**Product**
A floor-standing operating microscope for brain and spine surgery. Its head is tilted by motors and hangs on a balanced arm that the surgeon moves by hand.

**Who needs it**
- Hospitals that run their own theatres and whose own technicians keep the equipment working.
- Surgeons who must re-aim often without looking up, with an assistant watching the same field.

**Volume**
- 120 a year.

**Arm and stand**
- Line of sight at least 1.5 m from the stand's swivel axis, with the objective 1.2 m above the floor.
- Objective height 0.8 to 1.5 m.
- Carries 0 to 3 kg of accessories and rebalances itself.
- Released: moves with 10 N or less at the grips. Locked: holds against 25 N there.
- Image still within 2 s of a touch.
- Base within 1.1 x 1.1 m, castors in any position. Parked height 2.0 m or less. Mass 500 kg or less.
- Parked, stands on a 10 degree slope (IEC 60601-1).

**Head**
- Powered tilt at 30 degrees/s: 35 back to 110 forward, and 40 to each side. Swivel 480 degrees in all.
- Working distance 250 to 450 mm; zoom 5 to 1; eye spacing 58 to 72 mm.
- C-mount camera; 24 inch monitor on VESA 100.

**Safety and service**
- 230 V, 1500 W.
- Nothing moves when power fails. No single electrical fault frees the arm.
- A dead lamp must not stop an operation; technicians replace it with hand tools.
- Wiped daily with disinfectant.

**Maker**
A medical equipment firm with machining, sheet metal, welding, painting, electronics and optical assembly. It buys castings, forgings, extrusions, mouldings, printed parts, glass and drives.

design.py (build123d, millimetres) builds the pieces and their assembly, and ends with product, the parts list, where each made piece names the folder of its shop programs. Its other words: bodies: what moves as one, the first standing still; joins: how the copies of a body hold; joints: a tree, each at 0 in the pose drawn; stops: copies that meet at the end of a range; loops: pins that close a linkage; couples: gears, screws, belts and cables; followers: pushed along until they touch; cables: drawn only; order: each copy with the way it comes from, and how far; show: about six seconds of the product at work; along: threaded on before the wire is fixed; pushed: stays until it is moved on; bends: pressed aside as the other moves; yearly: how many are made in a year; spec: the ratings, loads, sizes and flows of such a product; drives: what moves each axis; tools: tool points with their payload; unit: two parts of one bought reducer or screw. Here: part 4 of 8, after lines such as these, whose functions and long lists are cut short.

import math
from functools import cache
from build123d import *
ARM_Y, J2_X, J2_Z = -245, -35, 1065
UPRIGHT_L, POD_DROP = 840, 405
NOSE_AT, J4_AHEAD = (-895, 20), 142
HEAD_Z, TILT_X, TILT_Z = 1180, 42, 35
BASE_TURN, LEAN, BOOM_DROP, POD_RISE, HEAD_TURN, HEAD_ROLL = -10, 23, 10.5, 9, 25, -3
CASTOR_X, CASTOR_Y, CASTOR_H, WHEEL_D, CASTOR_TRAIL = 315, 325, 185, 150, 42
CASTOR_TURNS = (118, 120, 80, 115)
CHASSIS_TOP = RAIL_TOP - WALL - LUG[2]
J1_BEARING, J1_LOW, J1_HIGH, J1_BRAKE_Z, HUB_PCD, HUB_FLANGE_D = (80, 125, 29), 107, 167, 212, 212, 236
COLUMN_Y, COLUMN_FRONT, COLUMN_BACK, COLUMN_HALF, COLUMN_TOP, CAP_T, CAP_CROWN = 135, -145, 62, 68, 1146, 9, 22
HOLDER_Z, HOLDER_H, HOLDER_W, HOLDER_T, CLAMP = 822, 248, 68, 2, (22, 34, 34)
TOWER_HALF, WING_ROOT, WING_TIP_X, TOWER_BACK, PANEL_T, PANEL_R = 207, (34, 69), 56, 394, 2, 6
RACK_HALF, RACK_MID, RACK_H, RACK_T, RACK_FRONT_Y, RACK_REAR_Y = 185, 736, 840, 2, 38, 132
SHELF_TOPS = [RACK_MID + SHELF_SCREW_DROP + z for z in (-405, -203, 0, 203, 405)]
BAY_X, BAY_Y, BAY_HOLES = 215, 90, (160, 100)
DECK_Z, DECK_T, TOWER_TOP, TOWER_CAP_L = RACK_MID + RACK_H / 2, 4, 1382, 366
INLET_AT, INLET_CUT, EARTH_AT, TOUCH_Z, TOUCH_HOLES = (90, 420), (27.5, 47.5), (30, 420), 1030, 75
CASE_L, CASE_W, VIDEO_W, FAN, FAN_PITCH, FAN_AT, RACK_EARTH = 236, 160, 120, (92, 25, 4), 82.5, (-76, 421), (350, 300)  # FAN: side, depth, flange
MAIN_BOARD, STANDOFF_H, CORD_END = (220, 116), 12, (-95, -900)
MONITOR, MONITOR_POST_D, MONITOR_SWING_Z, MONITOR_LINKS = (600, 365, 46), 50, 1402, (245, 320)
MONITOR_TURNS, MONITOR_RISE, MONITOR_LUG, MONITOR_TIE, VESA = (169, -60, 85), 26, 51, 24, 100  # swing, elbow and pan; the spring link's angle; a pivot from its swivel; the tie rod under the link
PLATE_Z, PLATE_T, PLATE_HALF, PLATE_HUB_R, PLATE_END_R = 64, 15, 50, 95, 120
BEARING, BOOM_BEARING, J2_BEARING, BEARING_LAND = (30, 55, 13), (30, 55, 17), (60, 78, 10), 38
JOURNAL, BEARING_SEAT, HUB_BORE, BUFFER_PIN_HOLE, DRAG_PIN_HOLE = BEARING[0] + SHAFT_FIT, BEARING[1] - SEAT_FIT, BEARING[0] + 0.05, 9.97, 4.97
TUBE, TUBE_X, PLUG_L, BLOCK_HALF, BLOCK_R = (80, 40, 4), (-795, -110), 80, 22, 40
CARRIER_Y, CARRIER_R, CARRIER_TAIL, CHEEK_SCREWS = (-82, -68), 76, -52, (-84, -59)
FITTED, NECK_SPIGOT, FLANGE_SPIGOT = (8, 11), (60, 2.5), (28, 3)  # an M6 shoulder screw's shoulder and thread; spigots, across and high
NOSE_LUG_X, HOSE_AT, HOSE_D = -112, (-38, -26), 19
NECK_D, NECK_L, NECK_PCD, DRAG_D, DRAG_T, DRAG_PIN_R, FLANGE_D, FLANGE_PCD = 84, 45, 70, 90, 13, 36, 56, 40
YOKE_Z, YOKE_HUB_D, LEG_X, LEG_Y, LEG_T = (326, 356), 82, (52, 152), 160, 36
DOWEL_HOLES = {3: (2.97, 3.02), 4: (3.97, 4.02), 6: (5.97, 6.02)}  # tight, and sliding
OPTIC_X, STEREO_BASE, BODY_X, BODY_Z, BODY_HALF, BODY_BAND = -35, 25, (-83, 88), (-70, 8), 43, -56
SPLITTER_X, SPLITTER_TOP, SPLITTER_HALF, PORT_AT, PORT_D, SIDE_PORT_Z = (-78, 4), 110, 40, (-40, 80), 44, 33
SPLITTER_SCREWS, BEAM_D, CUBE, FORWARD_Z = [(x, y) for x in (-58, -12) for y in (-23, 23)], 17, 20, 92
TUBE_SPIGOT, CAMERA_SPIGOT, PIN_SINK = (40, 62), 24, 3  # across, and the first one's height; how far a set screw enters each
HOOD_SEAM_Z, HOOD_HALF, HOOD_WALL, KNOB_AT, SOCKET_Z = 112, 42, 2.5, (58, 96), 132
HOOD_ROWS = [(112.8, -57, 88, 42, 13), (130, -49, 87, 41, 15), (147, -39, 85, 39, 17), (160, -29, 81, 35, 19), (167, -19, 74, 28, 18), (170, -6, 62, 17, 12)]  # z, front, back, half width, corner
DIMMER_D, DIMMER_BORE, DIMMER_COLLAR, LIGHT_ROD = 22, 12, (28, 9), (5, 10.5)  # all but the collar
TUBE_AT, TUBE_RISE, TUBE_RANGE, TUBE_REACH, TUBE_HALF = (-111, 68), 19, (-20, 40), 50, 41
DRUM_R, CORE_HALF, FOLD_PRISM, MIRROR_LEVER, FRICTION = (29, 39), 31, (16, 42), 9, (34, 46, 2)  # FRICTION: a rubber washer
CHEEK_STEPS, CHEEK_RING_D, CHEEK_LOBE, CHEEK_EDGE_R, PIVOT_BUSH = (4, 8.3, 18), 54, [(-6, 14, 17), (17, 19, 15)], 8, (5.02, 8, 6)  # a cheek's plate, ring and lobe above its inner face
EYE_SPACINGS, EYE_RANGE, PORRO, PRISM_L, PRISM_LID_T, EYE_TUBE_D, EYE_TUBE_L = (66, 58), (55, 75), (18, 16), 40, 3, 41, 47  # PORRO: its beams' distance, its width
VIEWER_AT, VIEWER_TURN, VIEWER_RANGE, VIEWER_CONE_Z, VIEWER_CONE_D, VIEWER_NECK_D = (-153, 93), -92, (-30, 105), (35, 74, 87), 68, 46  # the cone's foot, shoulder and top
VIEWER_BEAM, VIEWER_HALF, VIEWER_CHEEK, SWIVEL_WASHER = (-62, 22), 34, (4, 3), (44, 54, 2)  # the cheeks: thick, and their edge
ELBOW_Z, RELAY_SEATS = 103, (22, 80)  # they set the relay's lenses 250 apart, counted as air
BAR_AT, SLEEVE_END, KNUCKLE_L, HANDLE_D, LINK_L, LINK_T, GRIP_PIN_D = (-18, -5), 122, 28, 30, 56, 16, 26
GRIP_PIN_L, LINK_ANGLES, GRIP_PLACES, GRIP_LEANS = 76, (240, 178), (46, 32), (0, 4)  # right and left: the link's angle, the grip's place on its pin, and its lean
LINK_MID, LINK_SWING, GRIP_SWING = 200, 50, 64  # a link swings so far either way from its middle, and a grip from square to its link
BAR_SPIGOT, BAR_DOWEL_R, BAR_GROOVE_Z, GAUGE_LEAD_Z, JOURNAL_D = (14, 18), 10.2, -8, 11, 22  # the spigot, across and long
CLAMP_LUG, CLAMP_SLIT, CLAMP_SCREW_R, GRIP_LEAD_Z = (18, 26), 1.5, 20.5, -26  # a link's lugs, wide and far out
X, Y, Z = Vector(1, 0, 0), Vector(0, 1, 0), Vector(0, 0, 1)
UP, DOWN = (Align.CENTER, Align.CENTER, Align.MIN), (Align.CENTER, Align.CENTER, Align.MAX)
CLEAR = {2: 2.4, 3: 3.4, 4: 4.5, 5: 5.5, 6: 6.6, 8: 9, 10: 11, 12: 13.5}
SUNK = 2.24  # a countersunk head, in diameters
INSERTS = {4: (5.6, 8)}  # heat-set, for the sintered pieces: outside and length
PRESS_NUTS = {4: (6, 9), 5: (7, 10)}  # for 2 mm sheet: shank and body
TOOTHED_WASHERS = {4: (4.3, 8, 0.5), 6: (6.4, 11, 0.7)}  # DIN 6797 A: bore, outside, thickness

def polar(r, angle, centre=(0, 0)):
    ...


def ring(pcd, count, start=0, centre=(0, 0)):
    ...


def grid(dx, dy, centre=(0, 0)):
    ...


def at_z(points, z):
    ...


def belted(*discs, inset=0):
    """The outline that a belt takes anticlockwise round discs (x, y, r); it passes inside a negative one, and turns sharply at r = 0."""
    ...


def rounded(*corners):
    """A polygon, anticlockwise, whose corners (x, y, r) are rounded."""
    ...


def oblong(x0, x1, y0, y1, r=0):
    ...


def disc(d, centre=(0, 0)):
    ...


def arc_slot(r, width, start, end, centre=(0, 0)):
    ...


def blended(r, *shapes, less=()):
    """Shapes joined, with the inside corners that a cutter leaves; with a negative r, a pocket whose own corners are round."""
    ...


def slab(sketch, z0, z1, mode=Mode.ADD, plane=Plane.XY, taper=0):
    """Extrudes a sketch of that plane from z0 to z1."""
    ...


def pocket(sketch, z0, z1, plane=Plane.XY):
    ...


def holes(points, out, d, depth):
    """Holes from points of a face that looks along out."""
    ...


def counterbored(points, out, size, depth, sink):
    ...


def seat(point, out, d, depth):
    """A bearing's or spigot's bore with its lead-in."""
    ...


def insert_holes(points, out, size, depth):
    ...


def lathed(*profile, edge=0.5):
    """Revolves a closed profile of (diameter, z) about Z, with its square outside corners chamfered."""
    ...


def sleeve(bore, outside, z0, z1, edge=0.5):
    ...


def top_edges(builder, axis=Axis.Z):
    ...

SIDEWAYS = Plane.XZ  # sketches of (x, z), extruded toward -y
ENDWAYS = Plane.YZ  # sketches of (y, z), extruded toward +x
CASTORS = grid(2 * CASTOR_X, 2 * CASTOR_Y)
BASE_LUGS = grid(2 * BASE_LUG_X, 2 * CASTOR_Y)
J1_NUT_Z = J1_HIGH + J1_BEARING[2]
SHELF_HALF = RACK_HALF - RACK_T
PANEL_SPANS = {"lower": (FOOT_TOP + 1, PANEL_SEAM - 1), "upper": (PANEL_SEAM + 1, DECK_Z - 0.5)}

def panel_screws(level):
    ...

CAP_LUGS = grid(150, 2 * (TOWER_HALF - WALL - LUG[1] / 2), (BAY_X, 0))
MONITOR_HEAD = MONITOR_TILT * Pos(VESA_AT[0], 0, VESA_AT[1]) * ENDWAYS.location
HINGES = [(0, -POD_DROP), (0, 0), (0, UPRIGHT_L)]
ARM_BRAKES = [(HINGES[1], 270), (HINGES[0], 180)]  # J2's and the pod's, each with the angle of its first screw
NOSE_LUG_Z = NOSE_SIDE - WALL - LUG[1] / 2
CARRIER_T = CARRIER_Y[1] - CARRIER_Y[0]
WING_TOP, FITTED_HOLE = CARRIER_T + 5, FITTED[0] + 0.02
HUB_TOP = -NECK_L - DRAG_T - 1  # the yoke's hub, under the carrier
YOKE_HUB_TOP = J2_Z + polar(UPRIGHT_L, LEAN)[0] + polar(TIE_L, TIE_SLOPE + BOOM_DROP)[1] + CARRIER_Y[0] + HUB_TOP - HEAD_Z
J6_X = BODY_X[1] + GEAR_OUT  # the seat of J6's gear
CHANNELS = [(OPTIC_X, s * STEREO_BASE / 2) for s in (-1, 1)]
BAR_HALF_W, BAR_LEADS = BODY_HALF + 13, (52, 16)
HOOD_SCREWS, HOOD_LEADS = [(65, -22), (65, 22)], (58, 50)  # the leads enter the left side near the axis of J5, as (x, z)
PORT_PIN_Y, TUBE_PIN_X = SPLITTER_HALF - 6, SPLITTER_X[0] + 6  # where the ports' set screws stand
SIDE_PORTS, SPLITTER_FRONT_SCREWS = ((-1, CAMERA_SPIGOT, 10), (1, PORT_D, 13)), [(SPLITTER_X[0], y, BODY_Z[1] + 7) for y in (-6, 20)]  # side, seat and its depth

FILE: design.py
def make_splitter_housing():
    """Its cubes go in from below and send a share of the light to the camera and to the assistant; its pentaprisms go in from above."""
    (x0, x1), low = SPLITTER_X, BODY_Z[1]
    with BuildPart() as housing:
        slab(rounded((x0, low, 0), (x1, low, 0), (x1, SPLITTER_TOP, 0), (x0 + 24, SPLITTER_TOP, 8), (x0, SPLITTER_TOP - 4, 2)), -SPLITTER_HALF, SPLITTER_HALF, plane=SIDEWAYS)
        pocket(oblong(x0 - 1, x0 + 16, -SPLITTER_HALF - 1, SPLITTER_HALF + 1) - oblong(x0, x1, -SPLITTER_HALF, SPLITTER_HALF, 16), low, low + 13)  # its foot follows the body's round front
        pocket(oblong(OPTIC_X - 12, OPTIC_X + 12, -25, 25, 5.5), low, SIDE_PORT_Z + CUBE / 2)
        pocket(oblong(OPTIC_X - 12, OPTIC_X + 22, -25, 25, 5.5), FORWARD_Z - CUBE / 2, SPLITTER_TOP)
        holes(at_z(CHANNELS, FORWARD_Z), Z, BEAM_D, FORWARD_Z - SIDE_PORT_Z)
        holes([(x0, y, FORWARD_Z) for _, y in CHANNELS], -X, BEAM_D, OPTIC_X - x0)
        for side, d, depth in SIDE_PORTS:
            seat((OPTIC_X, side * SPLITTER_HALF, SIDE_PORT_Z), Y * side, d + 0.05, depth)
            holes([(OPTIC_X, side * SPLITTER_HALF, SIDE_PORT_Z)], Y * side, BEAM_D, 20)
            for hole, end in ((5.2, d / 2 + 12), (4, d / 2 - 1)):
                holes([(x0, side * PORT_PIN_Y, SIDE_PORT_Z)], -X, hole, OPTIC_X - x0 - end)
        seat((PORT_AT[0], -SPLITTER_HALF, PORT_AT[1]), -Y, PORT_D + 0.05, 13)
        holes([(PORT_AT[0], -PORT_PIN_Y, SPLITTER_TOP)], Z, 4, 10)
        seat((x0, 0, TUBE_SPIGOT[1]), -X, TUBE_SPIGOT[0] + 0.05, 11)
        holes([(TUBE_PIN_X, -SPLITTER_HALF, TUBE_SPIGOT[1])], -Y, 4, SPLITTER_HALF - TUBE_SPIGOT[0] / 2 + 1)
        holes(at_z(SPLITTER_SCREWS, low), -Z, 4, 11)
        holes(SPLITTER_FRONT_SCREWS, -X, 3, 8)
    return housing.part


def make_beam_splitter():
    with BuildPart() as cube:
        Box(CUBE, CUBE, CUBE)
    return cube.part


def make_hood():
    """Over the splitter and down behind it, round the lens drives and the light guide."""
    def dome(inset):
        plan = lambda x0, x1, half, r, more=0: oblong(x0 + inset + more, x1 - inset - more, inset + more - half, half - inset - more, r - inset - more)
        seam, *foot = HOOD_ROWS[0]
        with BuildPart() as form:
            loft([Pos(0, 0, z - inset * ((z - seam) / (HOOD_ROWS[-1][0] - seam)) ** 3) * plan(*row) for z, *row in HOOD_ROWS])
            slab(plan(*foot), BODY_Z[1], HOOD_SEAM_Z)
            slab(plan(*foot, 0 if inset else 1), HOOD_SEAM_Z, seam)
        return form.part

    with BuildPart() as hood:
        add(dome(0))
        add(dome(HOOD_WALL), mode=Mode.SUBTRACT)
        pocket(oblong(-70, SPLITTER_X[1] + 0.4, -50, 50), BODY_Z[1], SPLITTER_TOP + 0.4)
        pocket(oblong(BODY_X[1] - 16, 99, -27.4, 27.4), BODY_Z[1], TILT_Z + 26.4)
        for x, y in HOOD_SCREWS:
            slab(oblong(x - 5, x + 5, *sorted((y - math.copysign(5, y), math.copysign(BODY_HALF - 2, y))), 2), BODY_Z[1], BODY_Z[1] + 10)
        insert_holes(at_z(HOOD_SCREWS, BODY_Z[1]), -Z, 4, 10)
        holes([(HOOD_LEADS[0], BODY_HALF, HOOD_LEADS[1])], Y, 14, 5)
        slab(disc(26, (0, SOCKET_Z)), 78, BODY_X[1] + 0.5, plane=ENDWAYS)
        holes([(BODY_X[1] + 1, 0, SOCKET_Z)], X, 16.1, 14)
        slab(disc(DIMMER_COLLAR[0], KNOB_AT), HOOD_HALF - 10, HOOD_HALF - 1, plane=SIDEWAYS)
        holes([(KNOB_AT[0], -HOOD_HALF, KNOB_AT[1])], -Y, DIMMER_D + 0.2, 10)
    return hood.part


# The hood's knob dims the light: the fibre is parted by a barrel with a glass rod across it, which turns out of line with the fibre's two ends
DIMMER_SCREW_Z = DIMMER_COLLAR[1] / 2


def make_dimmer_sleeve():
    """z runs outward from the hood's side; the fibre's ferrules sit in its cross bore."""
    (d, high), end = DIMMER_COLLAR, -HOOD_HALF - 10
    with BuildPart() as housing:
        lathed((DIMMER_BORE + 0.05, end), (DIMMER_D, end), (DIMMER_D, 0), (d, 0), (d, high), (DIMMER_BORE + 0.05, high))
        holes([(0, d / 2, -HOOD_HALF)], Y, 7.1, d)
        holes([(0, -d / 2, DIMMER_SCREW_Z)], -Y, 3, d / 2)
    return housing.part


def make_dimmer_barrel():
    """The drag screw in its groove keeps it in the sleeve."""
    d, high, end = DIMMER_BORE, DIMMER_COLLAR[1] + 0.3, -HOOD_HALF - 8
    low, top = (DIMMER_SCREW_Z + s * 1.55 for s in (-1, 1))
    with BuildPart() as barrel:
        lathed((0, end), (d, end), (d, low), (d - 2, low), (d - 2, top), (d, top), (d, high), (6, high), (6, high - 12.5), (0, high - 12.5), edge=0.3)
        holes([(0, d / 2, -HOOD_HALF)], Y, LIGHT_ROD[0] + 0.1, d)
    return barrel.part


def make_light_rod():
    with BuildPart() as glass:
        Cylinder(LIGHT_ROD[0] / 2, LIGHT_ROD[1])
    return glass.part


def make_light_guide_socket():
    with BuildPart() as socket:
        lathed((9, -12), (16, -12), (16, 0), (25, 0), (25, 10), (20, 10), (20, 2), (9, 2))
    return socket.part


def make_knob():
    with BuildPart() as knob:
        lathed((0, -12), (5.9, -12), (5.9, 0), (29, 0), (29, 4), (17, 8), (15, 24), (0, 24))
    return knob.part


CAP_FACETS, CAP_BAND = rounded(*[(x, y, 0) for x, y in ring(54.1, 24)]), 5


def make_port_cap():
    """It shuts the spare side port; its rim is faceted for the fingers."""
    groove = [PORT_PIN_Y - SPLITTER_HALF + s * 2.1 for s in (-1, 1)]
    with BuildPart() as cap:
        lathed((34, -12), (PORT_D, -12), (PORT_D, groove[0]), (PORT_D - 3, groove[0]), (PORT_D - 3, groove[1]), (PORT_D, groove[1]), (PORT_D, 0), (54, 0), (54, 22), (0, 22), (0, 16), (34, 16), edge=0.8)
        pocket(disc(60) - CAP_FACETS, CAP_BAND, 22)
    return cap.part


def pin_hole(d):
    """The port's set screw enters it: the spigot can neither turn nor leave, even when the screw is slack."""
    holes([(-d / 2, 0, PORT_PIN_Y - SPLITTER_HALF)], -X, 4.1, PIN_SINK)


CAMERA_Y, CAMERA_L, CAMERA_PRISM, CAMERA_LENS_Z = 38, 56, 12.5, 23  # from the splitter's side to the camera's axis; the lens stands 50 before the sensor, counted as air


def make_camera_adapter():
    """Lens and prism go in along its axis, the prism under a round cover."""
    end = CAMERA_Y + 17
    with BuildPart() as adapter:
        slab(oblong(-26, 20, -17, 17, 3), 12, end)
        slab(disc(30), 0, 12)
        slab(disc(CAMERA_SPIGOT), -9, 0)
        holes([(0, 0, -9)], -Z, 15.05, CAMERA_LENS_Z + 9)
        for d, depth in ((22.1, 2), (19, end - CAMERA_Y + CAMERA_PRISM / 2), (12, end)):
            holes([(0, 0, end)], Z, d, depth)
        holes([(20, 0, CAMERA_Y)], X, 25.4, 6)  # C-mount, 1 inch by 32, 17.526 before the sensor
        holes([(20, 0, CAMERA_Y)], X, 12, 20)
        pin_hole(CAMERA_SPIGOT)
    return adapter.part


def make_adapter_cover():
    with BuildPart() as cover:
        lathed((0, -4), (18.9, -4), (18.9, -2), (22, -2), (22, 0.4), (0, 0.4), edge=0.4)
    return cover.part


def make_camera():
    with BuildPart() as camera:
        lathed((0, -4), (25.4, -4), (25.4, 0), (30, 0), (30, 9), (0, 9))
        slab(oblong(-18, 18, -18, 18, 3), 9, CAMERA_L)
    return camera.part

# The tilting tube: about its axis, x toward the eyes and z up. The beams come in above the axis and are sent down on a mirror, which turns half as far as the tube:
TUBE_BACK, FOLD_Z, CHEEK_IN = TUBE_AT[0] - SPLITTER_X[0], FORWARD_Z - TUBE_AT[1], CORE_HALF + 0.7
MIRROR_MID, MIRROR, CARRIER_HALF = 45 + sum(TUBE_RANGE) / 4, (28, FOLD_PRISM[1]), 24  # the mirror's normal at mid range
MIRROR_PIVOT, LEAD_PIN_ANGLE = polar(MIRROR_LEVER, MIRROR_MID + 180), MIRROR_MID - sum(TUBE_RANGE) / 2


BASE_TOP, PIVOT_IN = FOLD_Z + 9.5, 5.6  # PIVOT_IN: how deep the pins stand in the cheeks


def wedge(start, end, r=90):
    """A fan from the origin, anticlockwise between two angles."""
    return rounded((0, 0, 0), *[(*polar(r, start + (end - start) * k / 3), 0) for k in range(4)])


def make_tilt_base():
    """The drum that the binocular's body turns on, in two bronze bushes. Prism and mirror go in through its window, and the ends of its arc are the tilt's stops."""
    (low, high), half, wide = TUBE_RANGE, FOLD_PRISM[0] / 2, CARRIER_HALF + 0.3
    spigot_z, spigot_d = TUBE_SPIGOT[1] - TUBE_AT[1], TUBE_SPIGOT[0]
    profile = blended(3.5, disc(2 * DRUM_R[0]), disc(2 * DRUM_R[1]) & wedge(high + 20, 130), oblong(TUBE_BACK, 0, -12, BASE_TOP), oblong(TUBE_BACK, TUBE_BACK + 6, -DRUM_R[0], 0))
    with BuildPart() as base:
        slab(profile, -CORE_HALF, CORE_HALF, plane=SIDEWAYS)
        slab(disc(spigot_d, (0, spigot_z)), TUBE_BACK - 10, TUBE_BACK, plane=ENDWAYS)
        for floor, top in ((-half, FOLD_Z + half + 0.5), (-17, 20)):
            pocket(oblong(-wide, wide, -19, top, 4.5), floor, DRUM_R[1], ENDWAYS)
        holes([(TUBE_BACK, y, FOLD_Z) for _, y in CHANNELS], -X, 15, -TUBE_BACK - half)
        for side in (-1, 1):
            pocket(disc(FRICTION[1] + 0.4) - disc(FRICTION[0] - 0.4), side * (CORE_HALF - 1), side * CORE_HALF, SIDEWAYS)
        for d, at in ((PIVOT_BUSH[1], (0, 0)), (DOWEL_HOLES[3][0], MIRROR_PIVOT)):
            pocket(disc(d, at), -CORE_HALF, CORE_HALF, SIDEWAYS)
        pocket(arc_slot(MIRROR_LEVER, 4.1, LEAD_PIN_ANGLE + low, LEAD_PIN_ANGLE + high), CARRIER_HALF, CORE_HALF, SIDEWAYS)
        holes([(TUBE_BACK - 10, 0, spigot_z)], -X, 25, 22)
        holes([(TUBE_AT[0] - TUBE_PIN_X, spigot_d / 2, spigot_z)], Y, 4.1, PIN_SINK)
    return base.part


def make_pivot_bush():
    bore, d, length = PIVOT_BUSH
    with BuildPart() as bush:
        sleeve(bore, d + 0.03, 0, length, 0.3)
    return bush.part


def make_mirror_carrier():
    """About its pivot, with y toward the mirror. A fork at one end takes the tube's pin."""
    bed = MIRROR_LEVER - 3
    with BuildPart() as carrier:
        slab(rounded((-12, bed, 0), (-12, bed - 3, 1), (0, -6, 4), (12, bed - 3, 1), (12, bed, 0)), -CARRIER_HALF, CARRIER_HALF)
        slab(blended(2.2, oblong(-6, 6, 0, 2 * MIRROR_LEVER + 3, 1), oblong(-11, 11, bed - 2, bed)), MIRROR[1] / 2 + 0.2, CARRIER_HALF)
        pocket(belted((0, 2 * MIRROR_LEVER - 2, 2.02), (0, 3 * MIRROR_LEVER, 2.02)), 0, CARRIER_HALF)
        for side in (-1, 1):
            holes([(0, 0, side * CARRIER_HALF)], Z * side, DOWEL_HOLES[3][1], 7)
    return carrier.part


def plain_washer(bore, outside, thick):
    with BuildPart() as washer:
        sleeve(bore, outside, 0, thick, 0)
    return washer.part


# A binocular: x toward the eyes from the back of its prism housings, z up from the beams. Each housing swings about its beam; a pin in its back is led by a fork,
# and the two forks by the nuts of a left and right hand spindle.
SPINDLE_AT, SPINDLE_HALF, NUT_HALF, EYE_PIN, FORK_X = (24, 59), 50, 10, (34, 25), (-6.3, -0.3)  # EYE_PIN: its radius, and its angle from the eyepiece
EYE_OFFSET, CELL_D, CELL_L, CELL_PIN_X = PORRO[0] * math.sqrt(2), 23, 13, -5
PORRO_CORNER, PORRO_Z, PRISM_EDGE_R, EYE_TUBE_SPIGOT = polar(PORRO[0], -45), 19.5, 12, 32
FRONT_T, FRONT_Z, CELL_BORE, CELL_FACE = 14, (-15, 30), CELL_D + 0.03, -0.05  # the plate that carries the housings
VIEWER_EYES = Pos(VIEWER_BEAM[0], 0, VIEWER_BEAM[1]) * Rot(0, 0, 180)


def eye_swing(spacing):
    """How far the housings are swung up from level."""
    return math.degrees(math.acos((spacing - STEREO_BASE) / 2 / EYE_OFFSET))


def eye_pin_at(spacing):
    """As (y, z)."""
    return polar(EYE_PIN[0], eye_swing(spacing) + EYE_PIN[1], (STEREO_BASE / 2, 0))


FORK_TRAVEL = (round(eye_pin_at(EYE_RANGE[0])[0]), SPINDLE_HALF - NUT_HALF)  # a nut from the middle: at the post, and at the knob
POST_HALF = FORK_TRAVEL[0] - NUT_HALF


def binocular_front(place):
    """The part of a binocular's body that carries the prism housings and, on a post above them, the spindle."""
    across, along = Plane(place * ENDWAYS.location), Plane(place * SIDEWAYS.location)
    post = oblong(-POST_HALF, POST_HALF, 0, 40)
    slab(blended(5.5, oblong(-TUBE_HALF, TUBE_HALF, *FRONT_Z, 9), post), -FRONT_T, FORK_X[0] - 0.3, plane=across)
    slab(blended(5.5, belted(*[(y, 0, 14.5) for _, y in CHANNELS]), post), -FRONT_T, CELL_FACE, plane=across)
    slab(blended(5.5, oblong(-FRONT_T, CELL_FACE, 10, 48), belted((-6, 49, 8), (*SPINDLE_AT, 8))), -POST_HALF, POST_HALF, plane=along)


def binocular_bores(place, beam_d, beam_depth):
    """The lens cells' bearings with the beams' holes behind them, and the spindle's bearing with the thread of its drag screw."""
    across, along, (x, z) = Plane(place * ENDWAYS.location), Plane(place * SIDEWAYS.location), SPINDLE_AT
    for _, y in CHANNELS:
        pocket(disc(CELL_BORE, (y, 0)), -CELL_L - 0.3, 0, across)
        pocket(disc(beam_d, (y, 0)), -beam_depth, 0, across)
    pocket(disc(8.05, SPINDLE_AT), -SPINDLE_HALF, SPINDLE_HALF, along)
    pocket(disc(3, (0, z)), x, x + 9, across)


THUMB_SCREW_AT = (TUBE_REACH + CELL_PIN_X, 0, FRONT_Z[0])
DRUM_DISCS, RIM_ENDS = [(0, 0, 31.5), (25, -21, 11), (29, 40, 7), (14, 14, 32)], (-84, 80)
CHEEK_PINS, CHEEK_BOLTS, CHEEK_FRONT = [(23, -26), (18, 40.5)], [(31, -17), (29, 35)], DRUM_R[1] + 0.6


def drum_outline(front):
    return belted(*DRUM_DISCS) & oblong(-50, front, -50, 50)


def make_binocular_body():
    """About the tilt's axis. Its rim covers the drum's window at every tilt."""
    front, back = Pos(TUBE_REACH, 0, 0), TUBE_REACH - FRONT_T
    room = blended(-4.5, disc(2 * DRUM_R[0] + 0.8), disc(2 * DRUM_R[1] + 0.8) & wedge(12, 130))
    with BuildPart() as body:
        slab(drum_outline(back) & wedge(*RIM_ENDS), -CHEEK_IN, CHEEK_IN, plane=SIDEWAYS)
        binocular_front(front)
        slab(blended(4.5, drum_outline(back), belted((back + 8, 49, 8), (back + 8, 20, 8))) & oblong(20, back + 1, 25, 60), -POST_HALF, POST_HALF, plane=SIDEWAYS)
        pocket(room, -TUBE_HALF, TUBE_HALF, SIDEWAYS)
        binocular_bores(front, FOLD_PRISM[0], 30)
        for d, depth in ((5, 8), (4.2, 24)):
            holes([THUMB_SCREW_AT], -Z, d, depth)
        for side in (-1, 1):
            pocket(oblong(0, CHEEK_FRONT + 0.2, -50, 50), side * CHEEK_IN, side * TUBE_HALF, SIDEWAYS)
            for points, d, depth in ((CHEEK_PINS, DOWEL_HOLES[3][0], 8), (CHEEK_BOLTS, 3, 8)):
                holes([(x, side * CHEEK_IN, z) for x, z in points], Y * side, d, depth)
    return body.part


def binocular_cheek(lead_pin):
    """z runs outward from its inner face, which squeezes a friction washer. It is dowelled to the body and carries a pivot pin."""
    plate, step, top = CHEEK_STEPS
    with BuildPart() as cheek:
        slab(belted(*CHEEK_LOBE), 0, top)
        fillet(top_edges(cheek), CHEEK_EDGE_R)
        slab(drum_outline(CHEEK_FRONT), 0, plate)
        slab(blended(8.5, disc(CHEEK_RING_D), belted(*CHEEK_LOBE)), 0, step)
        for points, d in ((CHEEK_PINS, DOWEL_HOLES[3][1]), (CHEEK_BOLTS, CLEAR[3])):
            holes(at_z(points, 0), -Z, d, plate)
        holes([(0, 0, 0)], -Z, DRAG_PIN_HOLE, PIVOT_IN)
        if lead_pin:
            holes([(*polar(MIRROR_LEVER, LEAD_PIN_ANGLE), 0)], -Z, DOWEL_HOLES[4][0], PIVOT_IN)
    return cheek.part


def make_left_binocular_cheek():
    return binocular_cheek(True)


def make_binocular_cheek():
    with BuildPart() as cheek:
        add(mirror(binocular_cheek(False), Plane.XY, mode=Mode.PRIVATE))
    return cheek.part


def make_thumb_screw():
    """Its plain end lies in the grooves of both lens cells, and keeps the prism housings on."""
    with BuildPart() as screw:
        lathed((0, -22), (4, -22), (4, -7), (5, -7), (5, 0), (16, 0), (16, 26), (0, 26), edge=0.4)
    return screw.part


PRISM_OUTLINE = belted((0, 0, STEREO_BASE / 2 - 0.3), (*PORRO_CORNER, 22), (EYE_OFFSET, 0, 25))
SCOOP = disc(11.5, polar(27.5, 35, (EYE_OFFSET, 0)))


def make_prism_housing():
    """The right one, about its beam, with x toward the eyepiece. The first Porro prism lies on the pocket's floor, and the second in its deep part."""
    front, r = PRISM_L - PRISM_LID_T, PORRO[1] / 2 + 0.2
    with BuildPart() as housing:
        slab(PRISM_OUTLINE, 0, front)
        fillet(housing.faces().sort_by(Axis.Z)[0].edges(), PRISM_EDGE_R)
        pocket(SCOOP, front - 16, front)
        pocket(belted((0, 0, r), (*PORRO_CORNER, r)), PORRO_Z, front)
        pocket(belted((*PORRO_CORNER, r), (EYE_OFFSET, 0, r)), 2, front)
        for ends in ((-60, 10), (62, 115)):
            pocket(arc_slot(16.5, 11, *ends, (EYE_OFFSET, 0)), 9, front)  # it lightens the housing
        holes([(0, 0, 0)], -Z, 17.05, 12.5)
        holes([(0, 0, 0)], -Z, 15, PORRO_Z)
        holes([(*polar(*EYE_PIN), 0)], -Z, DOWEL_HOLES[3][0], 6)
    return housing.part


def make_left_prism_housing():
    with BuildPart() as housing:
        add(mirror(make_prism_housing(), Plane.XZ, mode=Mode.PRIVATE))
    return housing.part


def make_prism_lid():
    with BuildPart() as lid:
        slab(PRISM_OUTLINE - SCOOP, -PRISM_LID_T / 2, PRISM_LID_T / 2)
        holes([(EYE_OFFSET, 0, PRISM_LID_T / 2)], Z, EYE_TUBE_SPIGOT + 0.05, PRISM_LID_T)
    return lid.part


def make_eye_prism():
    """A Porro prism with round ends, on its long face."""
    half, r = PORRO[0] / 2, PORRO[1] / 2
    with BuildPart() as glass:
        slab(rounded((-half - r - 1, 0, 0), (half + r + 1, 0, 0), (0, half + r + 1, 0)), -r, r, plane=SIDEWAYS)
        slab(belted((-half, 0, r), (half, 0, r)), 0, half + r, Mode.INTERSECT)
    return glass.part


def make_lens_cell():
    """It holds the tube lens, and is its prism housing's pivot."""
    groove = [CELL_PIN_X + s * 2.05 for s in (-1, 1)]
    with BuildPart() as cell:
        lathed((18.05, -CELL_L), (CELL_D, -CELL_L), (CELL_D, groove[0]), (CELL_D - 2.2, groove[0]), (CELL_D - 2.2, groove[1]), (CELL_D, groove[1]), (CELL_D, 0), (17, 0), (17, 12), (15, 12), (15, -4), (18.05, -4), edge=0.3)
    return cell.part


def make_eyepiece_tube():
    """The diverging lens lies in its foot, 30 before the eyepiece's field stop."""
    with BuildPart() as tube:
        lathed((BEAM_D, -PRISM_LID_T), (EYE_TUBE_SPIGOT, -PRISM_LID_T), (EYE_TUBE_SPIGOT, 0), (EYE_TUBE_D + 2, 0), (EYE_TUBE_D + 2, 4), (EYE_TUBE_D - 3, 4), (EYE_TUBE_D - 3, 7), (EYE_TUBE_D, 7), (EYE_TUBE_D, EYE_TUBE_L),
               (30.05, EYE_TUBE_L), (30.05, 6), (20.05, 6), (20.05, 2), (BEAM_D, 2))
    return tube.part


def make_eyepiece():
    """A 10x ocular with its dioptre ring and eyecup; a sprung band holds it in a tube of 30."""
    with BuildPart() as ocular:
        lathed((22, -25), (30, -25), (30, -9), (30.12, -8), (30.12, -5), (30, -4), (30, 0), (43, 0), (43, 7), (38, 7), (38, 10), (46, 12), (47, 22), (41, 22), (34, 14), (26, 14), (26, 9), (22, 9))
    return ocular.part


def make_eye_spindle():
    """The drag screw in its groove keeps it in the post, and its ends are bored for the knobs."""
    half = [(6, SPINDLE_HALF - 12.5), (6, SPINDLE_HALF), (8, SPINDLE_HALF), (8, 1.55), (6, 1.55)]
    with BuildPart() as spindle:
        lathed((0, half[0][1]), *half, *[(d, -z) for d, z in half[::-1]], (0, -half[0][1]), edge=0)
    return spindle.part


def make_drag_screw():
    """Its nylon tip brakes the spindle."""
    with BuildPart() as drag:
        lathed((0, -5), (2, -5), (2, -3.7), (3, -3.7), (3, 0), (0, 0), edge=0)
        with BuildSketch():
            RegularPolygon(0.75, 6, major_radius=False)
        extrude(amount=-2, mode=Mode.SUBTRACT)
    return drag.part


def make_eye_nut():
    with BuildPart() as nut:
        sleeve(8.1, 13, -NUT_HALF, NUT_HALF)
    return nut.part


def make_eye_fork():
    """About its nut, it reaches down behind the prism housing."""
    back, front = (x - SPINDLE_AT[0] for x in FORK_X)
    low, high = (eye_pin_at(spacing)[1] - SPINDLE_AT[1] for spacing in EYE_RANGE[::-1])
    with BuildPart() as fork:
        slab(rounded((back, low - 5, 0), (front, low - 5, 0), (front, -11, 1), (0, -8, 0), (0, 6, 0), (back, -4, 6)), -6, 6, plane=SIDEWAYS)
        slab(disc(17), -6, 6, plane=SIDEWAYS)
        pocket(disc(13.1), -6, 6, SIDEWAYS)
        pocket(belted((0, low - 0.5, 1.6), (0, high + 0.5, 1.6)), back, front, ENDWAYS)
    return fork.part


# The assistant's beam: left cube, relay lens, pentaprism, two prisms, relay lens, prism. Two rhombs then share its pupil between his eyes.
# The prisms undo the relay's half turn, and the field stands upright for him wherever he swivels the viewer. Its own tube does not tilt
ELBOW_HALF, ELBOW_REACH, ELBOW_LID_T, ELBOW_EDGE_R, SWIVEL_D, SWIVEL_H, SWIVEL_SCREWS = VIEWER_NECK_D / 2, OPTIC_X - VIEWER_AT[0], 2, 3, 54, 10, (45, 165, 285)
VIEWER_TUBE_END = VIEWER_AT[1] - SPLITTER_HALF - ELBOW_HALF
ELBOW_FOLDS = [(ELBOW_REACH, SIDE_PORT_Z), (ELBOW_REACH, ELBOW_Z), (0, ELBOW_Z)]  # as (x, z) from the viewer's axis
RING_PILOT, RING_BOLTS, CONE_ROOF = (28, 3), ring(35, 4, 45), VIEWER_CONE_Z[1] - 5  # tube and cone each sit on a pilot and are drawn on by four screws
ELBOW_LID_SCREWS = [(-17, ELBOW_Z + 10), (60, ELBOW_Z - 16), (ELBOW_REACH + 17, ELBOW_Z + 8), (ELBOW_REACH + 18, SIDE_PORT_Z + 28)]  # as (x, z)


def make_viewer_tube():
    (pilot, long), face = RING_PILOT, VIEWER_TUBE_END
    with BuildPart() as tube:
        lathed((32, -12), (PORT_D, -12), (PORT_D, 0), (48, 0), (48, 10), (42, 10), (42, face), (pilot, face), (pilot, face + long), (25.05, face + long), (25.05, RELAY_SEATS[0]), (22, RELAY_SEATS[0]), (22, RELAY_SEATS[0] - 4), (32, RELAY_SEATS[0] - 4))
        holes(at_z(RING_BOLTS, face), Z, 3, 9)
        pin_hole(PORT_D)
    return tube.part


def elbow_outline(inset=0):
    low, under, back, top = SIDE_PORT_Z - 23, VIEWER_CONE_Z[2], ELBOW_REACH + 23, ELBOW_Z + 17
    face = rounded((-23, under, 4), (28, under, 20), (ELBOW_REACH - 23, under - 12, 14), (ELBOW_REACH - 23, low, 20), (back, low, 20), (back, top, 14), (-23, top, 12))
    return Face(face.outer_wire().offset_2d(-inset)) if inset else face


def make_viewer_elbow():
    """It reaches from the tube up and forward over the viewer's cone; its prisms are bonded on pads."""
    under, lid, pads, (x, z) = VIEWER_CONE_Z[2], ELBOW_LID_T - ELBOW_HALF, CUBE / 2, ELBOW_FOLDS[0]
    posts = [disc(9, at) for at in ELBOW_LID_SCREWS] + [oblong(-30, 22, under, ELBOW_Z - pads - 0.3)]
    with BuildPart() as elbow:
        slab(elbow_outline(), lid, ELBOW_HALF, plane=SIDEWAYS)
        fillet(elbow.faces().sort_by(Axis.Y)[0].edges(), ELBOW_EDGE_R)
        pocket(blended(-3.5, elbow_outline(2.5), less=posts), lid, pads, SIDEWAYS)
        pocket(blended(-4.5, elbow_outline(2.5) & oblong(6, x - 4, under - 30, ELBOW_Z + 30), less=posts), pads, ELBOW_HALF - 2.5, SIDEWAYS)
        for point, out, depth in (((x, -ELBOW_HALF, z), -Y, ELBOW_HALF - pads), ((0, 0, under), -Z, ELBOW_Z - pads - under)):
            holes([point], out, RING_PILOT[0] + 0.05, RING_PILOT[1] + 0.3)
            holes([point], out, BEAM_D, depth)
        counterbored([(x + a, -pads, z + b) for a, b in RING_BOLTS], Y, 3, ELBOW_HALF - pads, 4)
        holes(at_z(RING_BOLTS, under), -Z, 3, 9)
        holes([(a, -lid, b) for a, b in ELBOW_LID_SCREWS], Y, 3, 8)
    return elbow.part


def make_elbow_lid():
    with BuildPart() as lid:
        slab(elbow_outline(), -ELBOW_HALF, ELBOW_LID_T - ELBOW_HALF, plane=SIDEWAYS)
        holes([(x, ELBOW_HALF, z) for x, z in ELBOW_LID_SCREWS], Y, CLEAR[3], ELBOW_LID_T)
    return lid.part


SWIVEL_SCREW_Z, SWIVEL_TOP, VIEWER_TOP, SWIVEL_STOP_R = VIEWER_CONE_Z[0] + 6, VIEWER_CONE_Z[0] + SWIVEL_H, VIEWER_CONE_Z[0] - 0.3, 30.5
SWIVEL_BOLTS, SWIVEL_ARC, SWIVEL_ARC_DEPTH = grid(34, 18), arc_slot(SWIVEL_STOP_R, 3.1, *[180 + VIEWER_TURN + end for end in VIEWER_RANGE]), 2.5


def make_viewer_cone():
    """The viewer's ring swivels in it against a friction washer; a pin in the arc under its rim keeps the viewer off the main binocular and the yoke."""
    (low, shoulder, top), d, neck, (pilot, long) = VIEWER_CONE_Z, VIEWER_CONE_D, VIEWER_NECK_D, RING_PILOT
    roof, bore = SWIVEL_TOP + SWIVEL_WASHER[2] - 0.3, SWIVEL_D + 0.05
    with BuildPart() as cone:
        lathed((bore, low), (d, low), (d, low + 8), (d - 2, low + 8), (d - 2, low + 10), (d, low + 10), (d, low + 16), (neck + 2, shoulder), (neck, shoulder), (neck, top), (pilot, top), (pilot, top + long),
               (25.05, top + long), (25.05, RELAY_SEATS[1]), (22, RELAY_SEATS[1]), (22, CONE_ROOF), (SWIVEL_WASHER[0], CONE_ROOF), (SWIVEL_WASHER[0], roof), (bore, roof))
        holes(at_z(RING_BOLTS, top), Z, CLEAR[3], top - CONE_ROOF)
        pocket(SWIVEL_ARC, low, low + SWIVEL_ARC_DEPTH)
        for angle in SWIVEL_SCREWS:
            holes([(*polar(d / 2, angle), SWIVEL_SCREW_Z)], Vector(*polar(1, angle)), 4, (d - SWIVEL_D) / 2 + 1)
    return cone.part


def make_swivel_ring():
    """Three set screws in its groove carry the viewer."""
    d, root, (low, high) = SWIVEL_D, SWIVEL_D - 2 * PIN_SINK, (SWIVEL_SCREW_Z + s * 2.05 for s in (-1, 1))
    with BuildPart() as swivel:
        lathed((BEAM_D, VIEWER_TOP - 1.2), (22, VIEWER_TOP - 1.2), (22, VIEWER_TOP), (d, VIEWER_TOP), (d, low), (root, low), (root, high), (d, high), (d, SWIVEL_TOP), (BEAM_D, SWIVEL_TOP), edge=0.3)
        counterbored(at_z(SWIVEL_BOLTS, SWIVEL_TOP), Z, 3, SWIVEL_TOP - VIEWER_TOP, SWIVEL_TOP - VIEWER_TOP - 5)
    return swivel.part


RHOMB, RHOMB_X, VIEWER_BOLTS = (10, 14), -28, [(-36, 9), (-16, -21)]  # RHOMB: its aperture, wide and high
VIEWER_FRONT = VIEWER_BEAM[0] + FRONT_T


def make_rhomb_prism():
    side, high = RHOMB
    with BuildPart() as glass:
        slab(rounded((0, 0, 0), (side, side, 0), (side, 2 * side, 0), (0, side, 0)), -high / 2, high / 2)
    return glass.part


def viewer_outline(inset=0):
    return belted((VIEWER_FRONT + 8, VIEWER_TOP - 8, 8), (VIEWER_FRONT + 20, 4, 20), (-8, -6, 32), (18, VIEWER_TOP - 15, 15), inset=inset)


def make_viewer_body():
    """The assistant's black drum, -x toward the eyes. Its prism hangs under the roof and the rhombs stand on a shelf; two cheeks shut its ends."""
    beam, high, half = VIEWER_BEAM[1], RHOMB[1] / 2, CUBE / 2
    inside = [viewer_outline(2.5) & oblong(-60, 60, -60, beam + high + 0.2), oblong(VIEWER_FRONT, 0, beam - high, beam + high + 0.2), oblong(-half - 5, half + 5, 0, beam + half)]
    stays = [oblong(-60, -31, beam - 18, beam - high), belted((*VIEWER_BOLTS[1], 4), (-22, -38, 2))]
    with BuildPart() as body:
        plate = oblong(VIEWER_FRONT - 4, VIEWER_FRONT, beam, VIEWER_TOP + 8)
        slab(blended(4.5, viewer_outline(), plate, oblong(VIEWER_FRONT, VIEWER_FRONT + 20, beam + FRONT_Z[0], VIEWER_TOP)) & oblong(VIEWER_FRONT, 60, -60, 60), -VIEWER_HALF, VIEWER_HALF, plane=SIDEWAYS)
        pocket(blended(-4.5, *inside, less=stays), -VIEWER_HALF, VIEWER_HALF, SIDEWAYS)
        binocular_front(VIEWER_EYES)
        binocular_bores(VIEWER_EYES, 2 * high, FRONT_T + 4)
        holes([(VIEWER_BEAM[0] - CELL_PIN_X, 0, beam + FRONT_Z[0])], -Z, DOWEL_HOLES[4][0], 28)
        holes([(0, 0, VIEWER_TOP)], Z, 22.05, 1.5)
        for points, d in (([(0, 0)], BEAM_D), (SWIVEL_BOLTS, 3), ([(-SWIVEL_STOP_R, 0)], DOWEL_HOLES[3][0])):
            holes(at_z(points, VIEWER_TOP), Z, d, VIEWER_TOP - beam - high)
        for side in (-1, 1):
            holes([(x, side * VIEWER_HALF, z) for x, z in VIEWER_BOLTS], Y * side, 3, 8)
    return body.part


def make_viewer_cheek():
    """z runs outward."""
    thick, edge = VIEWER_CHEEK
    with BuildPart() as cheek:
        slab(viewer_outline(0.2), 0, thick)
        fillet(top_edges(cheek), edge)
        counterbored(at_z(VIEWER_BOLTS, thick), Z, 3, thick, 2)
    return cheek.part


def make_far_viewer_cheek():
    with BuildPart() as cheek:
        add(mirror(make_viewer_cheek(), Plane.XY, mode=Mode.PRIVATE))
    return cheek.part


# The handlebar: z runs outward from the body's side.
SLEEVE_L = SLEEVE_END - BAR_HALF_W
GAUGE_AT, GAUGE_FLAT, COLLAR_D, SLEEVE_SEAT, STOP_TIP, STOP_SLOT = 5, (14, SLEEVE_L - 22), 26.4, 24, HANDLE_D / 2 - 6, 3.2


def stop_floor(swing):
    return STOP_TIP * math.cos(math.radians(swing)) - 1.5 * math.sin(math.radians(swing))


def stop_slot(z, swing):
    """A pin in the link runs in this slot across a journal: it keeps the two together, and meets the slot's floor at each end of the swing."""
    pocket(oblong(-JOURNAL_D, -stop_floor(swing), -JOURNAL_D, JOURNAL_D), z - STOP_SLOT / 2, z + STOP_SLOT / 2)


def make_bar_flexure():
    """Its spigot is clocked in the body by a dowel. Strain gauges on its waist sense the surgeon's push, and the sleeve meets its collar at three times a hand's force."""
    (d, length), groove = BAR_SPIGOT, [BAR_GROOVE_Z + s * 2.1 for s in (-1, 1)]
    with BuildPart() as flexure:
        lathed((6, -length), (d, -length), (d, groove[0]), (d - 2, groove[0]), (d - 2, groove[1]), (d, groove[1]), (d, 0), (COLLAR_D, 0), (COLLAR_D, 8), (14, 8), (14, SLEEVE_L - 16),
               (SLEEVE_SEAT, SLEEVE_L - 16), (SLEEVE_SEAT, SLEEVE_L), (JOURNAL_D, SLEEVE_L), (JOURNAL_D, SLEEVE_L + KNUCKLE_L - 4), (6, SLEEVE_L + KNUCKLE_L - 4), edge=0.4)
        for side in (-1, 1):
            pocket(oblong(*sorted((side * GAUGE_AT, side * 9)), -8, 8), *GAUGE_FLAT)
        stop_slot(SLEEVE_L + LINK_T / 2, LINK_SWING)
        holes([(0, BAR_DOWEL_R, 0)], -Z, DOWEL_HOLES[3][0], 6)
        holes([(0, 7, GAUGE_LEAD_Z)], Y, 2.5, 14)  # the gauges' wires pass into the bore
    return flexure.part


def make_strain_gauge():
    with BuildPart() as gauge:
        Box(0.4, 6, 12, align=(Align.MIN, Align.CENTER, Align.CENTER))
    return gauge.part


def make_bar_sleeve():
    with BuildPart() as tube:
        lathed((COLLAR_D + 0.6, 1), (HANDLE_D, 1), (HANDLE_D, SLEEVE_L - 0.2), (SLEEVE_SEAT + 0.05, SLEEVE_L - 0.2), (SLEEVE_SEAT + 0.05, SLEEVE_L - 16), (COLLAR_D + 0.6, SLEEVE_L - 16))
    return tube.part


LINK_CLAMPS = ((0, -1), (LINK_L, 1))  # each eye, and the side that its lug stands on


def link_blank():
    r, (wide, out), mid = HANDLE_D / 2, CLAMP_LUG, LINK_T / 2
    lugs = [oblong(x - wide / 2, x + wide / 2, *sorted((0, side * out)), 2) for x, side in LINK_CLAMPS]
    with BuildPart() as link:
        slab(blended(3.5, disc(HANDLE_D), disc(HANDLE_D, (LINK_L, 0)), oblong(0, LINK_L, -9, 9), *lugs), 0, LINK_T)
        pocket(belted((r + 5, 0, 4.5), (LINK_L - r - 5, 0, 4.5)), 0, LINK_T)
        for (x, side), end in zip(LINK_CLAMPS, (-1, 1)):
            holes([(x, 0, LINK_T)], Z, JOURNAL_D + 0.04, LINK_T)
            holes([(x + end * r, 0, mid)], X * end, DOWEL_HOLES[3][0], 6)
            holes([(x + wide / 2, side * CLAMP_SCREW_R, mid)], X, CLEAR[5], wide / 2)
            holes([(x - wide / 2, side * CLAMP_SCREW_R, mid)], -X, 5, wide / 2)
    return link.part


def make_grip_link():
    """Both eyes are slit, and a screw across each lug clamps them: the first on the handlebar, the second on the grip's pin."""
    with BuildPart() as link:
        add(link_blank())
        for x, side in LINK_CLAMPS:
            pocket(oblong(x - CLAMP_SLIT / 2, x + CLAMP_SLIT / 2, *sorted((0, side * CLAMP_LUG[1]))), 0, LINK_T)
    return link.part


def make_knuckle_cap():
    """The grip's lead leaves through it."""
    with BuildPart() as cap:
        lathed((JOURNAL_D + 0.05, LINK_T + 0.2), (HANDLE_D, LINK_T + 0.2), (HANDLE_D, KNUCKLE_L), (8, KNUCKLE_L), (8, KNUCKLE_L - 4), (JOURNAL_D + 0.05, KNUCKLE_L - 4), edge=0.8)
    return cap.part


def make_knob_screw():
    with BuildPart() as screw:
        lathed((0, -16), (5, -16), (5, 0), (9, 0), (9, 6), (22, 7), (22, 14), (0, 15))
    return screw.part


def make_grip_pin():
    """It turns in the link's eye, and is tapped for the grip's screw in two places."""
    with BuildPart() as pin:
        lathed((0, -LINK_T), (JOURNAL_D, -LINK_T), (JOURNAL_D, 0), (GRIP_PIN_D, 0), (GRIP_PIN_D, GRIP_PIN_L), (0, GRIP_PIN_L), edge=0.8)
        stop_slot(-LINK_T / 2, GRIP_SWING)
        holes([(GRIP_PIN_D / 2, 0, place) for place in GRIP_PLACES], X, 6, 17)
    return pin.part


# A grip hangs from its pin: x to the back, y along the pin, z up. Rows: z, front, back, half width, corner.
GRIP_ROWS = [(-165, -26, 6, 12, 10), (-145, -30, 10, 15, 13), (-120, -31, 11, 16.5, 14), (-94, -28, 9, 15, 13), (-70, -29, 15, 16.5, 13), (-46, -30, 22, 19, 12), (-20, -30, 15, 18, 12)]
GRIP_HEAD = [(-29, -32, 3), (19, -32, 6), (18, 16, 14), (-20, 16, 16), (-54, -6, 6), (-52, -16, 3)]
GRIP_KEYS, RELEASE_Z, GRIP_BOSS_X, GRIP_WASHER = [(-29.8, y, -47) for y in (-10, 0, 10)], -75, 19.5, (6.4, 12, 1.6)
GRIP_PAD = Plane((-40.5, 0, -24), x_dir=Y, z_dir=(-16, 0, -23))


def grip_hollow(wall=2.5):
    """It leaves a floor under each key."""
    with BuildPart() as hollow:
        loft([Pos(0, 0, z + wall) * oblong(x0 + wall, x1 - wall, wall - half, half - wall, r - wall) for z, x0, x1, half, r in GRIP_ROWS])
        slab(rounded((-24, -24, 2), (0, -24, 2), (-16, -6, 2), (-18, 12, 6), (-44, -4, 3)), wall - 19.5, 19.5 - wall, plane=SIDEWAYS)
        for x0, x1, z0, z1 in ((-40, -22.5, -61, -26), (3.5, 30, -96, -54)):
            pocket(oblong(x0, x1, -16.8, 16.8), z0, z1)
    return hollow.part


def make_grip():
    with BuildPart() as grip:
        loft([Pos(0, 0, z) * oblong(x0, x1, -half, half, r) for z, x0, x1, half, r in GRIP_ROWS])
        with BuildPart() as head:
            slab(rounded(*GRIP_HEAD), -19.5, 19.5, plane=SIDEWAYS)
            fillet([e for f in head.faces().filter_by(Axis.Y) for e in f.edges()], 2.5)
        slab(disc(14), 14, GRIP_BOSS_X, plane=ENDWAYS)
        add(grip_hollow(), mode=Mode.SUBTRACT)
        holes([(0, 21, 0)], Y, GRIP_PIN_D + 0.2, 42)
        holes([(GRIP_BOSS_X, 0, 0)], X, 6.2, 8)
        holes([(24, 0, GRIP_LEAD_Z)], X, 5, 16)
        holes([(-10, 0, GRIP_ROWS[0][0])], -Z, 6, 5)
        for x, y, z in GRIP_KEYS:
            pocket(belted((y, z - 7, 4.2), (y, z + 7, 4.2)), x - 6, x + 5, ENDWAYS)
        holes([(x + 5, y, z) for x, y, z in GRIP_KEYS], -X, 6.5, 4)
        holes([(6, 0, RELEASE_Z)], X, 5, 4)
        pocket(disc(6.5), -15, 0, GRIP_PAD)
        pocket(oblong(-14.2, 14.2, -8.2, 8.2, 6), -3, 3, GRIP_PAD)
        pocket(belted((0, RELEASE_Z - 11, 7.2), (0, RELEASE_Z + 11, 7.2)), 6, 24, ENDWAYS)
    return grip.part


def make_grip_rocker():
    with BuildPart() as rocker:
        slab(belted((0, -7, 4), (0, 7, 4)), -3, 5, plane=ENDWAYS)
        pocket(disc(24, (-13.5, 0)), -5, 5, SIDEWAYS)
    return rocker.part


def make_grip_pad():
    with BuildPart() as pad:
        slab(oblong(-14, 14, -8, 8, 6), -3, 1)
        with Locations((-9, 0, 1), (9, 0, 1), (0, -4, 1), (0, 4, 1)):
            Cylinder(3.2, 2.5, align=UP)
    return pad.part


def make_release_key():
    with BuildPart() as key:
        slab(belted((0, RELEASE_Z - 11, 7), (0, RELEASE_Z + 11, 7)), 6, 19, plane=ENDWAYS)
        fillet(key.faces().sort_by(Axis.X)[-1].edges(), 3)
    return key.part


# ======== Screws ========
def threaded_insert(size):
    with BuildPart() as bush:
        sleeve(size, INSERTS[size][0], 0, INSERTS[size][1], 0.3)
    return bush.part


def press_nut(size):
    """Its knurled shank lies in the sheet, whose outer face is z = 0."""
    shank, body = PRESS_NUTS[size]
    with BuildPart() as nut:
        lathed((size, -0.2), (shank + 0.08, -0.2), (shank + 0.08, -RACK_T), (body, -RACK_T), (body, -RACK_T - 3.5), (size, -RACK_T - 3.5), edge=0)
    return nut.part


def toothed_washer(size):
    bore, d, thick = TOOTHED_WASHERS[size]
    with BuildPart() as washer:
        sleeve(bore, d, 0, thick, 0)
        with PolarLocations(d / 2, 8):
            Box((d - bore) / 2, d / 8, thick, align=UP, mode=Mode.SUBTRACT)
    return washer.part


HEADS = {"ISO4762": {2: (3.8, 2), 3: (5.5, 3), 4: (7, 4), 5: (8.5, 5), 6: (10, 6), 8: (13, 8), 10: (16, 10), 12: (18, 12)},
         "ISO7380": {3: (5.7, 1.65), 4: (7.6, 2.2), 5: (9.5, 2.75), 6: (10.5, 3.3), 8: (14, 4.4), 10: (17.5, 5.5)}, "ISO7379": {6: (13, 5.5)}}


@cache
def screw(standard, d, length):
    across, high = HEADS[standard][d] if standard in HEADS else (d, 0)
    dome = [(across, high / 5), (0.8 * across, 0.65 * high), (0.46 * across, high)] if standard == "ISO7380" else [(across, high)]
    shank = {"ISO10642": [(d, -length), (d, (1 - SUNK) * d / 2), (SUNK * d, 0)],
             "ISO7379": [(d, -length - FITTED[1]), (d, -length), (FITTED[0], -length), (FITTED[0], 0)]}.get(standard, [(d, -length), (d, 0)])
    with BuildPart() as bolt:
        lathed((0, shank[0][1]), *shank, *([(across, 0), *dome] if high else []), (0, high), edge=d / 12)
        with BuildSketch(Plane.XY.offset(high)):
            RegularPolygon(d * {"ISO4762": 0.39, "ISO4026": 0.25}.get(standard, 0.29), 6, major_radius=False)
        extrude(amount=-0.55 * (high or d), mode=Mode.SUBTRACT)
    return bolt.part


# ======== Where the pieces stand ========
def facing(origin, out, x=None):
    return Plane(origin, x_dir=x, z_dir=out).location


def turned(angle):
    return Rot(0, 0, angle)


def lifted(z):
    return Pos(0, 0, z)


FLIP, SIDES, HANDS = Rot(180, 0, 0), (-1, 1), ("right", "left")
WORLD, BASE, TOWER = Location(), turned(BASE_TURN), Pos(0, COLUMN_Y, 0)
AT_J2 = facing((J2_X, ARM_Y, J2_Z), -Y, X)
UPRIGHT = AT_J2 * turned(LEAN)
AT_J3 = UPRIGHT * Pos(0, UPRIGHT_L) * turned(-LEAN)
BOOM = AT_J3 * turned(BOOM_DROP)
POD = UPRIGHT * Pos(0, -POD_DROP) * turned(POD_RISE - LEAN)
NOSE = BOOM * Pos(*NOSE_AT) * turned(-BOOM_DROP)
CARRIER = NOSE * facing((-J4_AHEAD, CARRIER_Y[0], 0), Y, X)
SWIVEL = CARRIER * turned(HEAD_TURN)
YOKE = SWIVEL * lifted(HUB_TOP - YOKE_HUB_TOP)
LEG = YOKE * facing((TILT_X, LEG_Y, TILT_Z), -Y, X)
SIDE_TILT = YOKE * facing((J6_X, 0, TILT_Z), -X, Y)
HEAD = YOKE * lifted(TILT_Z) * Rot(HEAD_ROLL, 0, 0) * lifted(-TILT_Z)

CASTOR_STEMS = [BASE * Pos(x, y, CASTOR_H) for x, y in CASTORS]
CASTOR_FORKS = [stem * turned(angle) for stem, angle in zip(CASTOR_STEMS, CASTOR_TURNS)]
CASTOR_AXLES = [fork * Pos(CASTOR_TRAIL, 0, WHEEL_D / 2 - CASTOR_H) for fork in CASTOR_FORKS]
WHEELS = [axle * facing((0, 0, 0), Y * side, X) for axle in CASTOR_AXLES for side in SIDES]
J1_BEARINGS = [BASE * lifted(J1_LOW), BASE * lifted(J1_NUT_Z) * FLIP]
SHELVES = [TOWER * lifted(top) for top in SHELF_TOPS]
RACK_SIDES = [TOWER * lifted(RACK_MID) * way for way in (FLIP, WORLD)]
BAYS = {name: SHELVES[k] * Pos(BAY_X, side * BAY_Y) for name, k, side in (
    ("transformer", 0, 0), ("board", 1, -1), ("supply", 1, 1), ("lamp", 2, -1), ("spare lamp", 2, 1), ("recorder", 3, -1), ("camera", 3, 1))}
DECK = TOWER * lifted(DECK_Z)
BACK = TOWER * ENDWAYS.offset(TOWER_BACK - PANEL_T).location
FAN_PLACE = BACK * Pos(*FAN_AT) * FLIP
PANEL_SCREWS = [TOWER * facing((x, side * y, z), X) for side in SIDES for level in PANEL_SPANS for x, y, z in panel_screws(level)]

EARTH_POINTS = [BACK * Pos(*EARTH_AT) * FLIP, RACK_SIDES[1] * facing((RACK_EARTH[0], SHELF_HALF, -RACK_EARTH[1]), -Y)]  # each on its sheet's inner face
HOLDER_CLAMP = TOWER * facing((COLUMN_FRONT - 2, 0, HOLDER_Z), -X, -Y)
RAIL_PLATE_PLACE = TOWER * ENDWAYS.offset(COLUMN_BACK + RACK_T).location
MONITOR_SWING = TOWER * Pos(BAY_X, 0, MONITOR_SWING_Z) * turned(MONITOR_TURNS[0])
SCREEN = MONITOR_SWING * MONITOR_HEAD
MAINS_PLUG = facing((*CORD_END, 18), -Y)

SHELL_LUGS = [*[BASE * Pos(*at, CHASSIS_TOP) for at in BASE_LUGS], *[DECK * Pos(*at, DECK_T) for at in CAP_LUGS],
              *[CARRIER * Pos(J4_AHEAD + NOSE_LUG_X, side * NOSE_LUG_Z, WING_TOP) for side in SIDES]]

BIG_BRAKES = [lifted(J1_BRAKE_Z) * turned(180), *[UPRIGHT * Pos(*at, PLATE_Z) * turned(start + 90) * FLIP for at, start in ARM_BRAKES]]
BIG_ROTORS = [BASE * lifted(J1_BRAKE_Z), AT_J2 * lifted(PLATE_Z) * turned(180) * FLIP, POD * lifted(PLATE_Z) * turned(90) * FLIP]
J4_BRAKE = CARRIER * lifted(CARRIER_T) * turned(90)
BEARINGS = [  # each with the bodies of its outer and inner ring
    *[(UPRIGHT * Pos(*at, PLATE_Z), "upright", inner) for at, inner in zip(HINGES, ("pod", "column", "elbow"))],
    *[(UPRIGHT * Pos(*at, -PLATE_Z) * FLIP, "upright", inner) for at, inner in zip(HINGES[::2], ("pod", "elbow"))]]
PAIRED_BEARINGS = [*[(NOSE * lifted(z), "boom", "nose") for z in (-BLOCK_HALF, BLOCK_HALF - BEARING[2])], *[(CARRIER * lifted(z), "nose", "yoke") for z in (-BEARING[2], -NECK_L)]]
BOOM_BEARINGS = [AT_J3 * way * lifted(-BLOCK_HALF) for way in (WORLD, FLIP)]
END_CAPS = [frame * lifted(PLATE_Z + BEARING[2]) for frame in (AT_J2, AT_J3, AT_J3 * FLIP)]
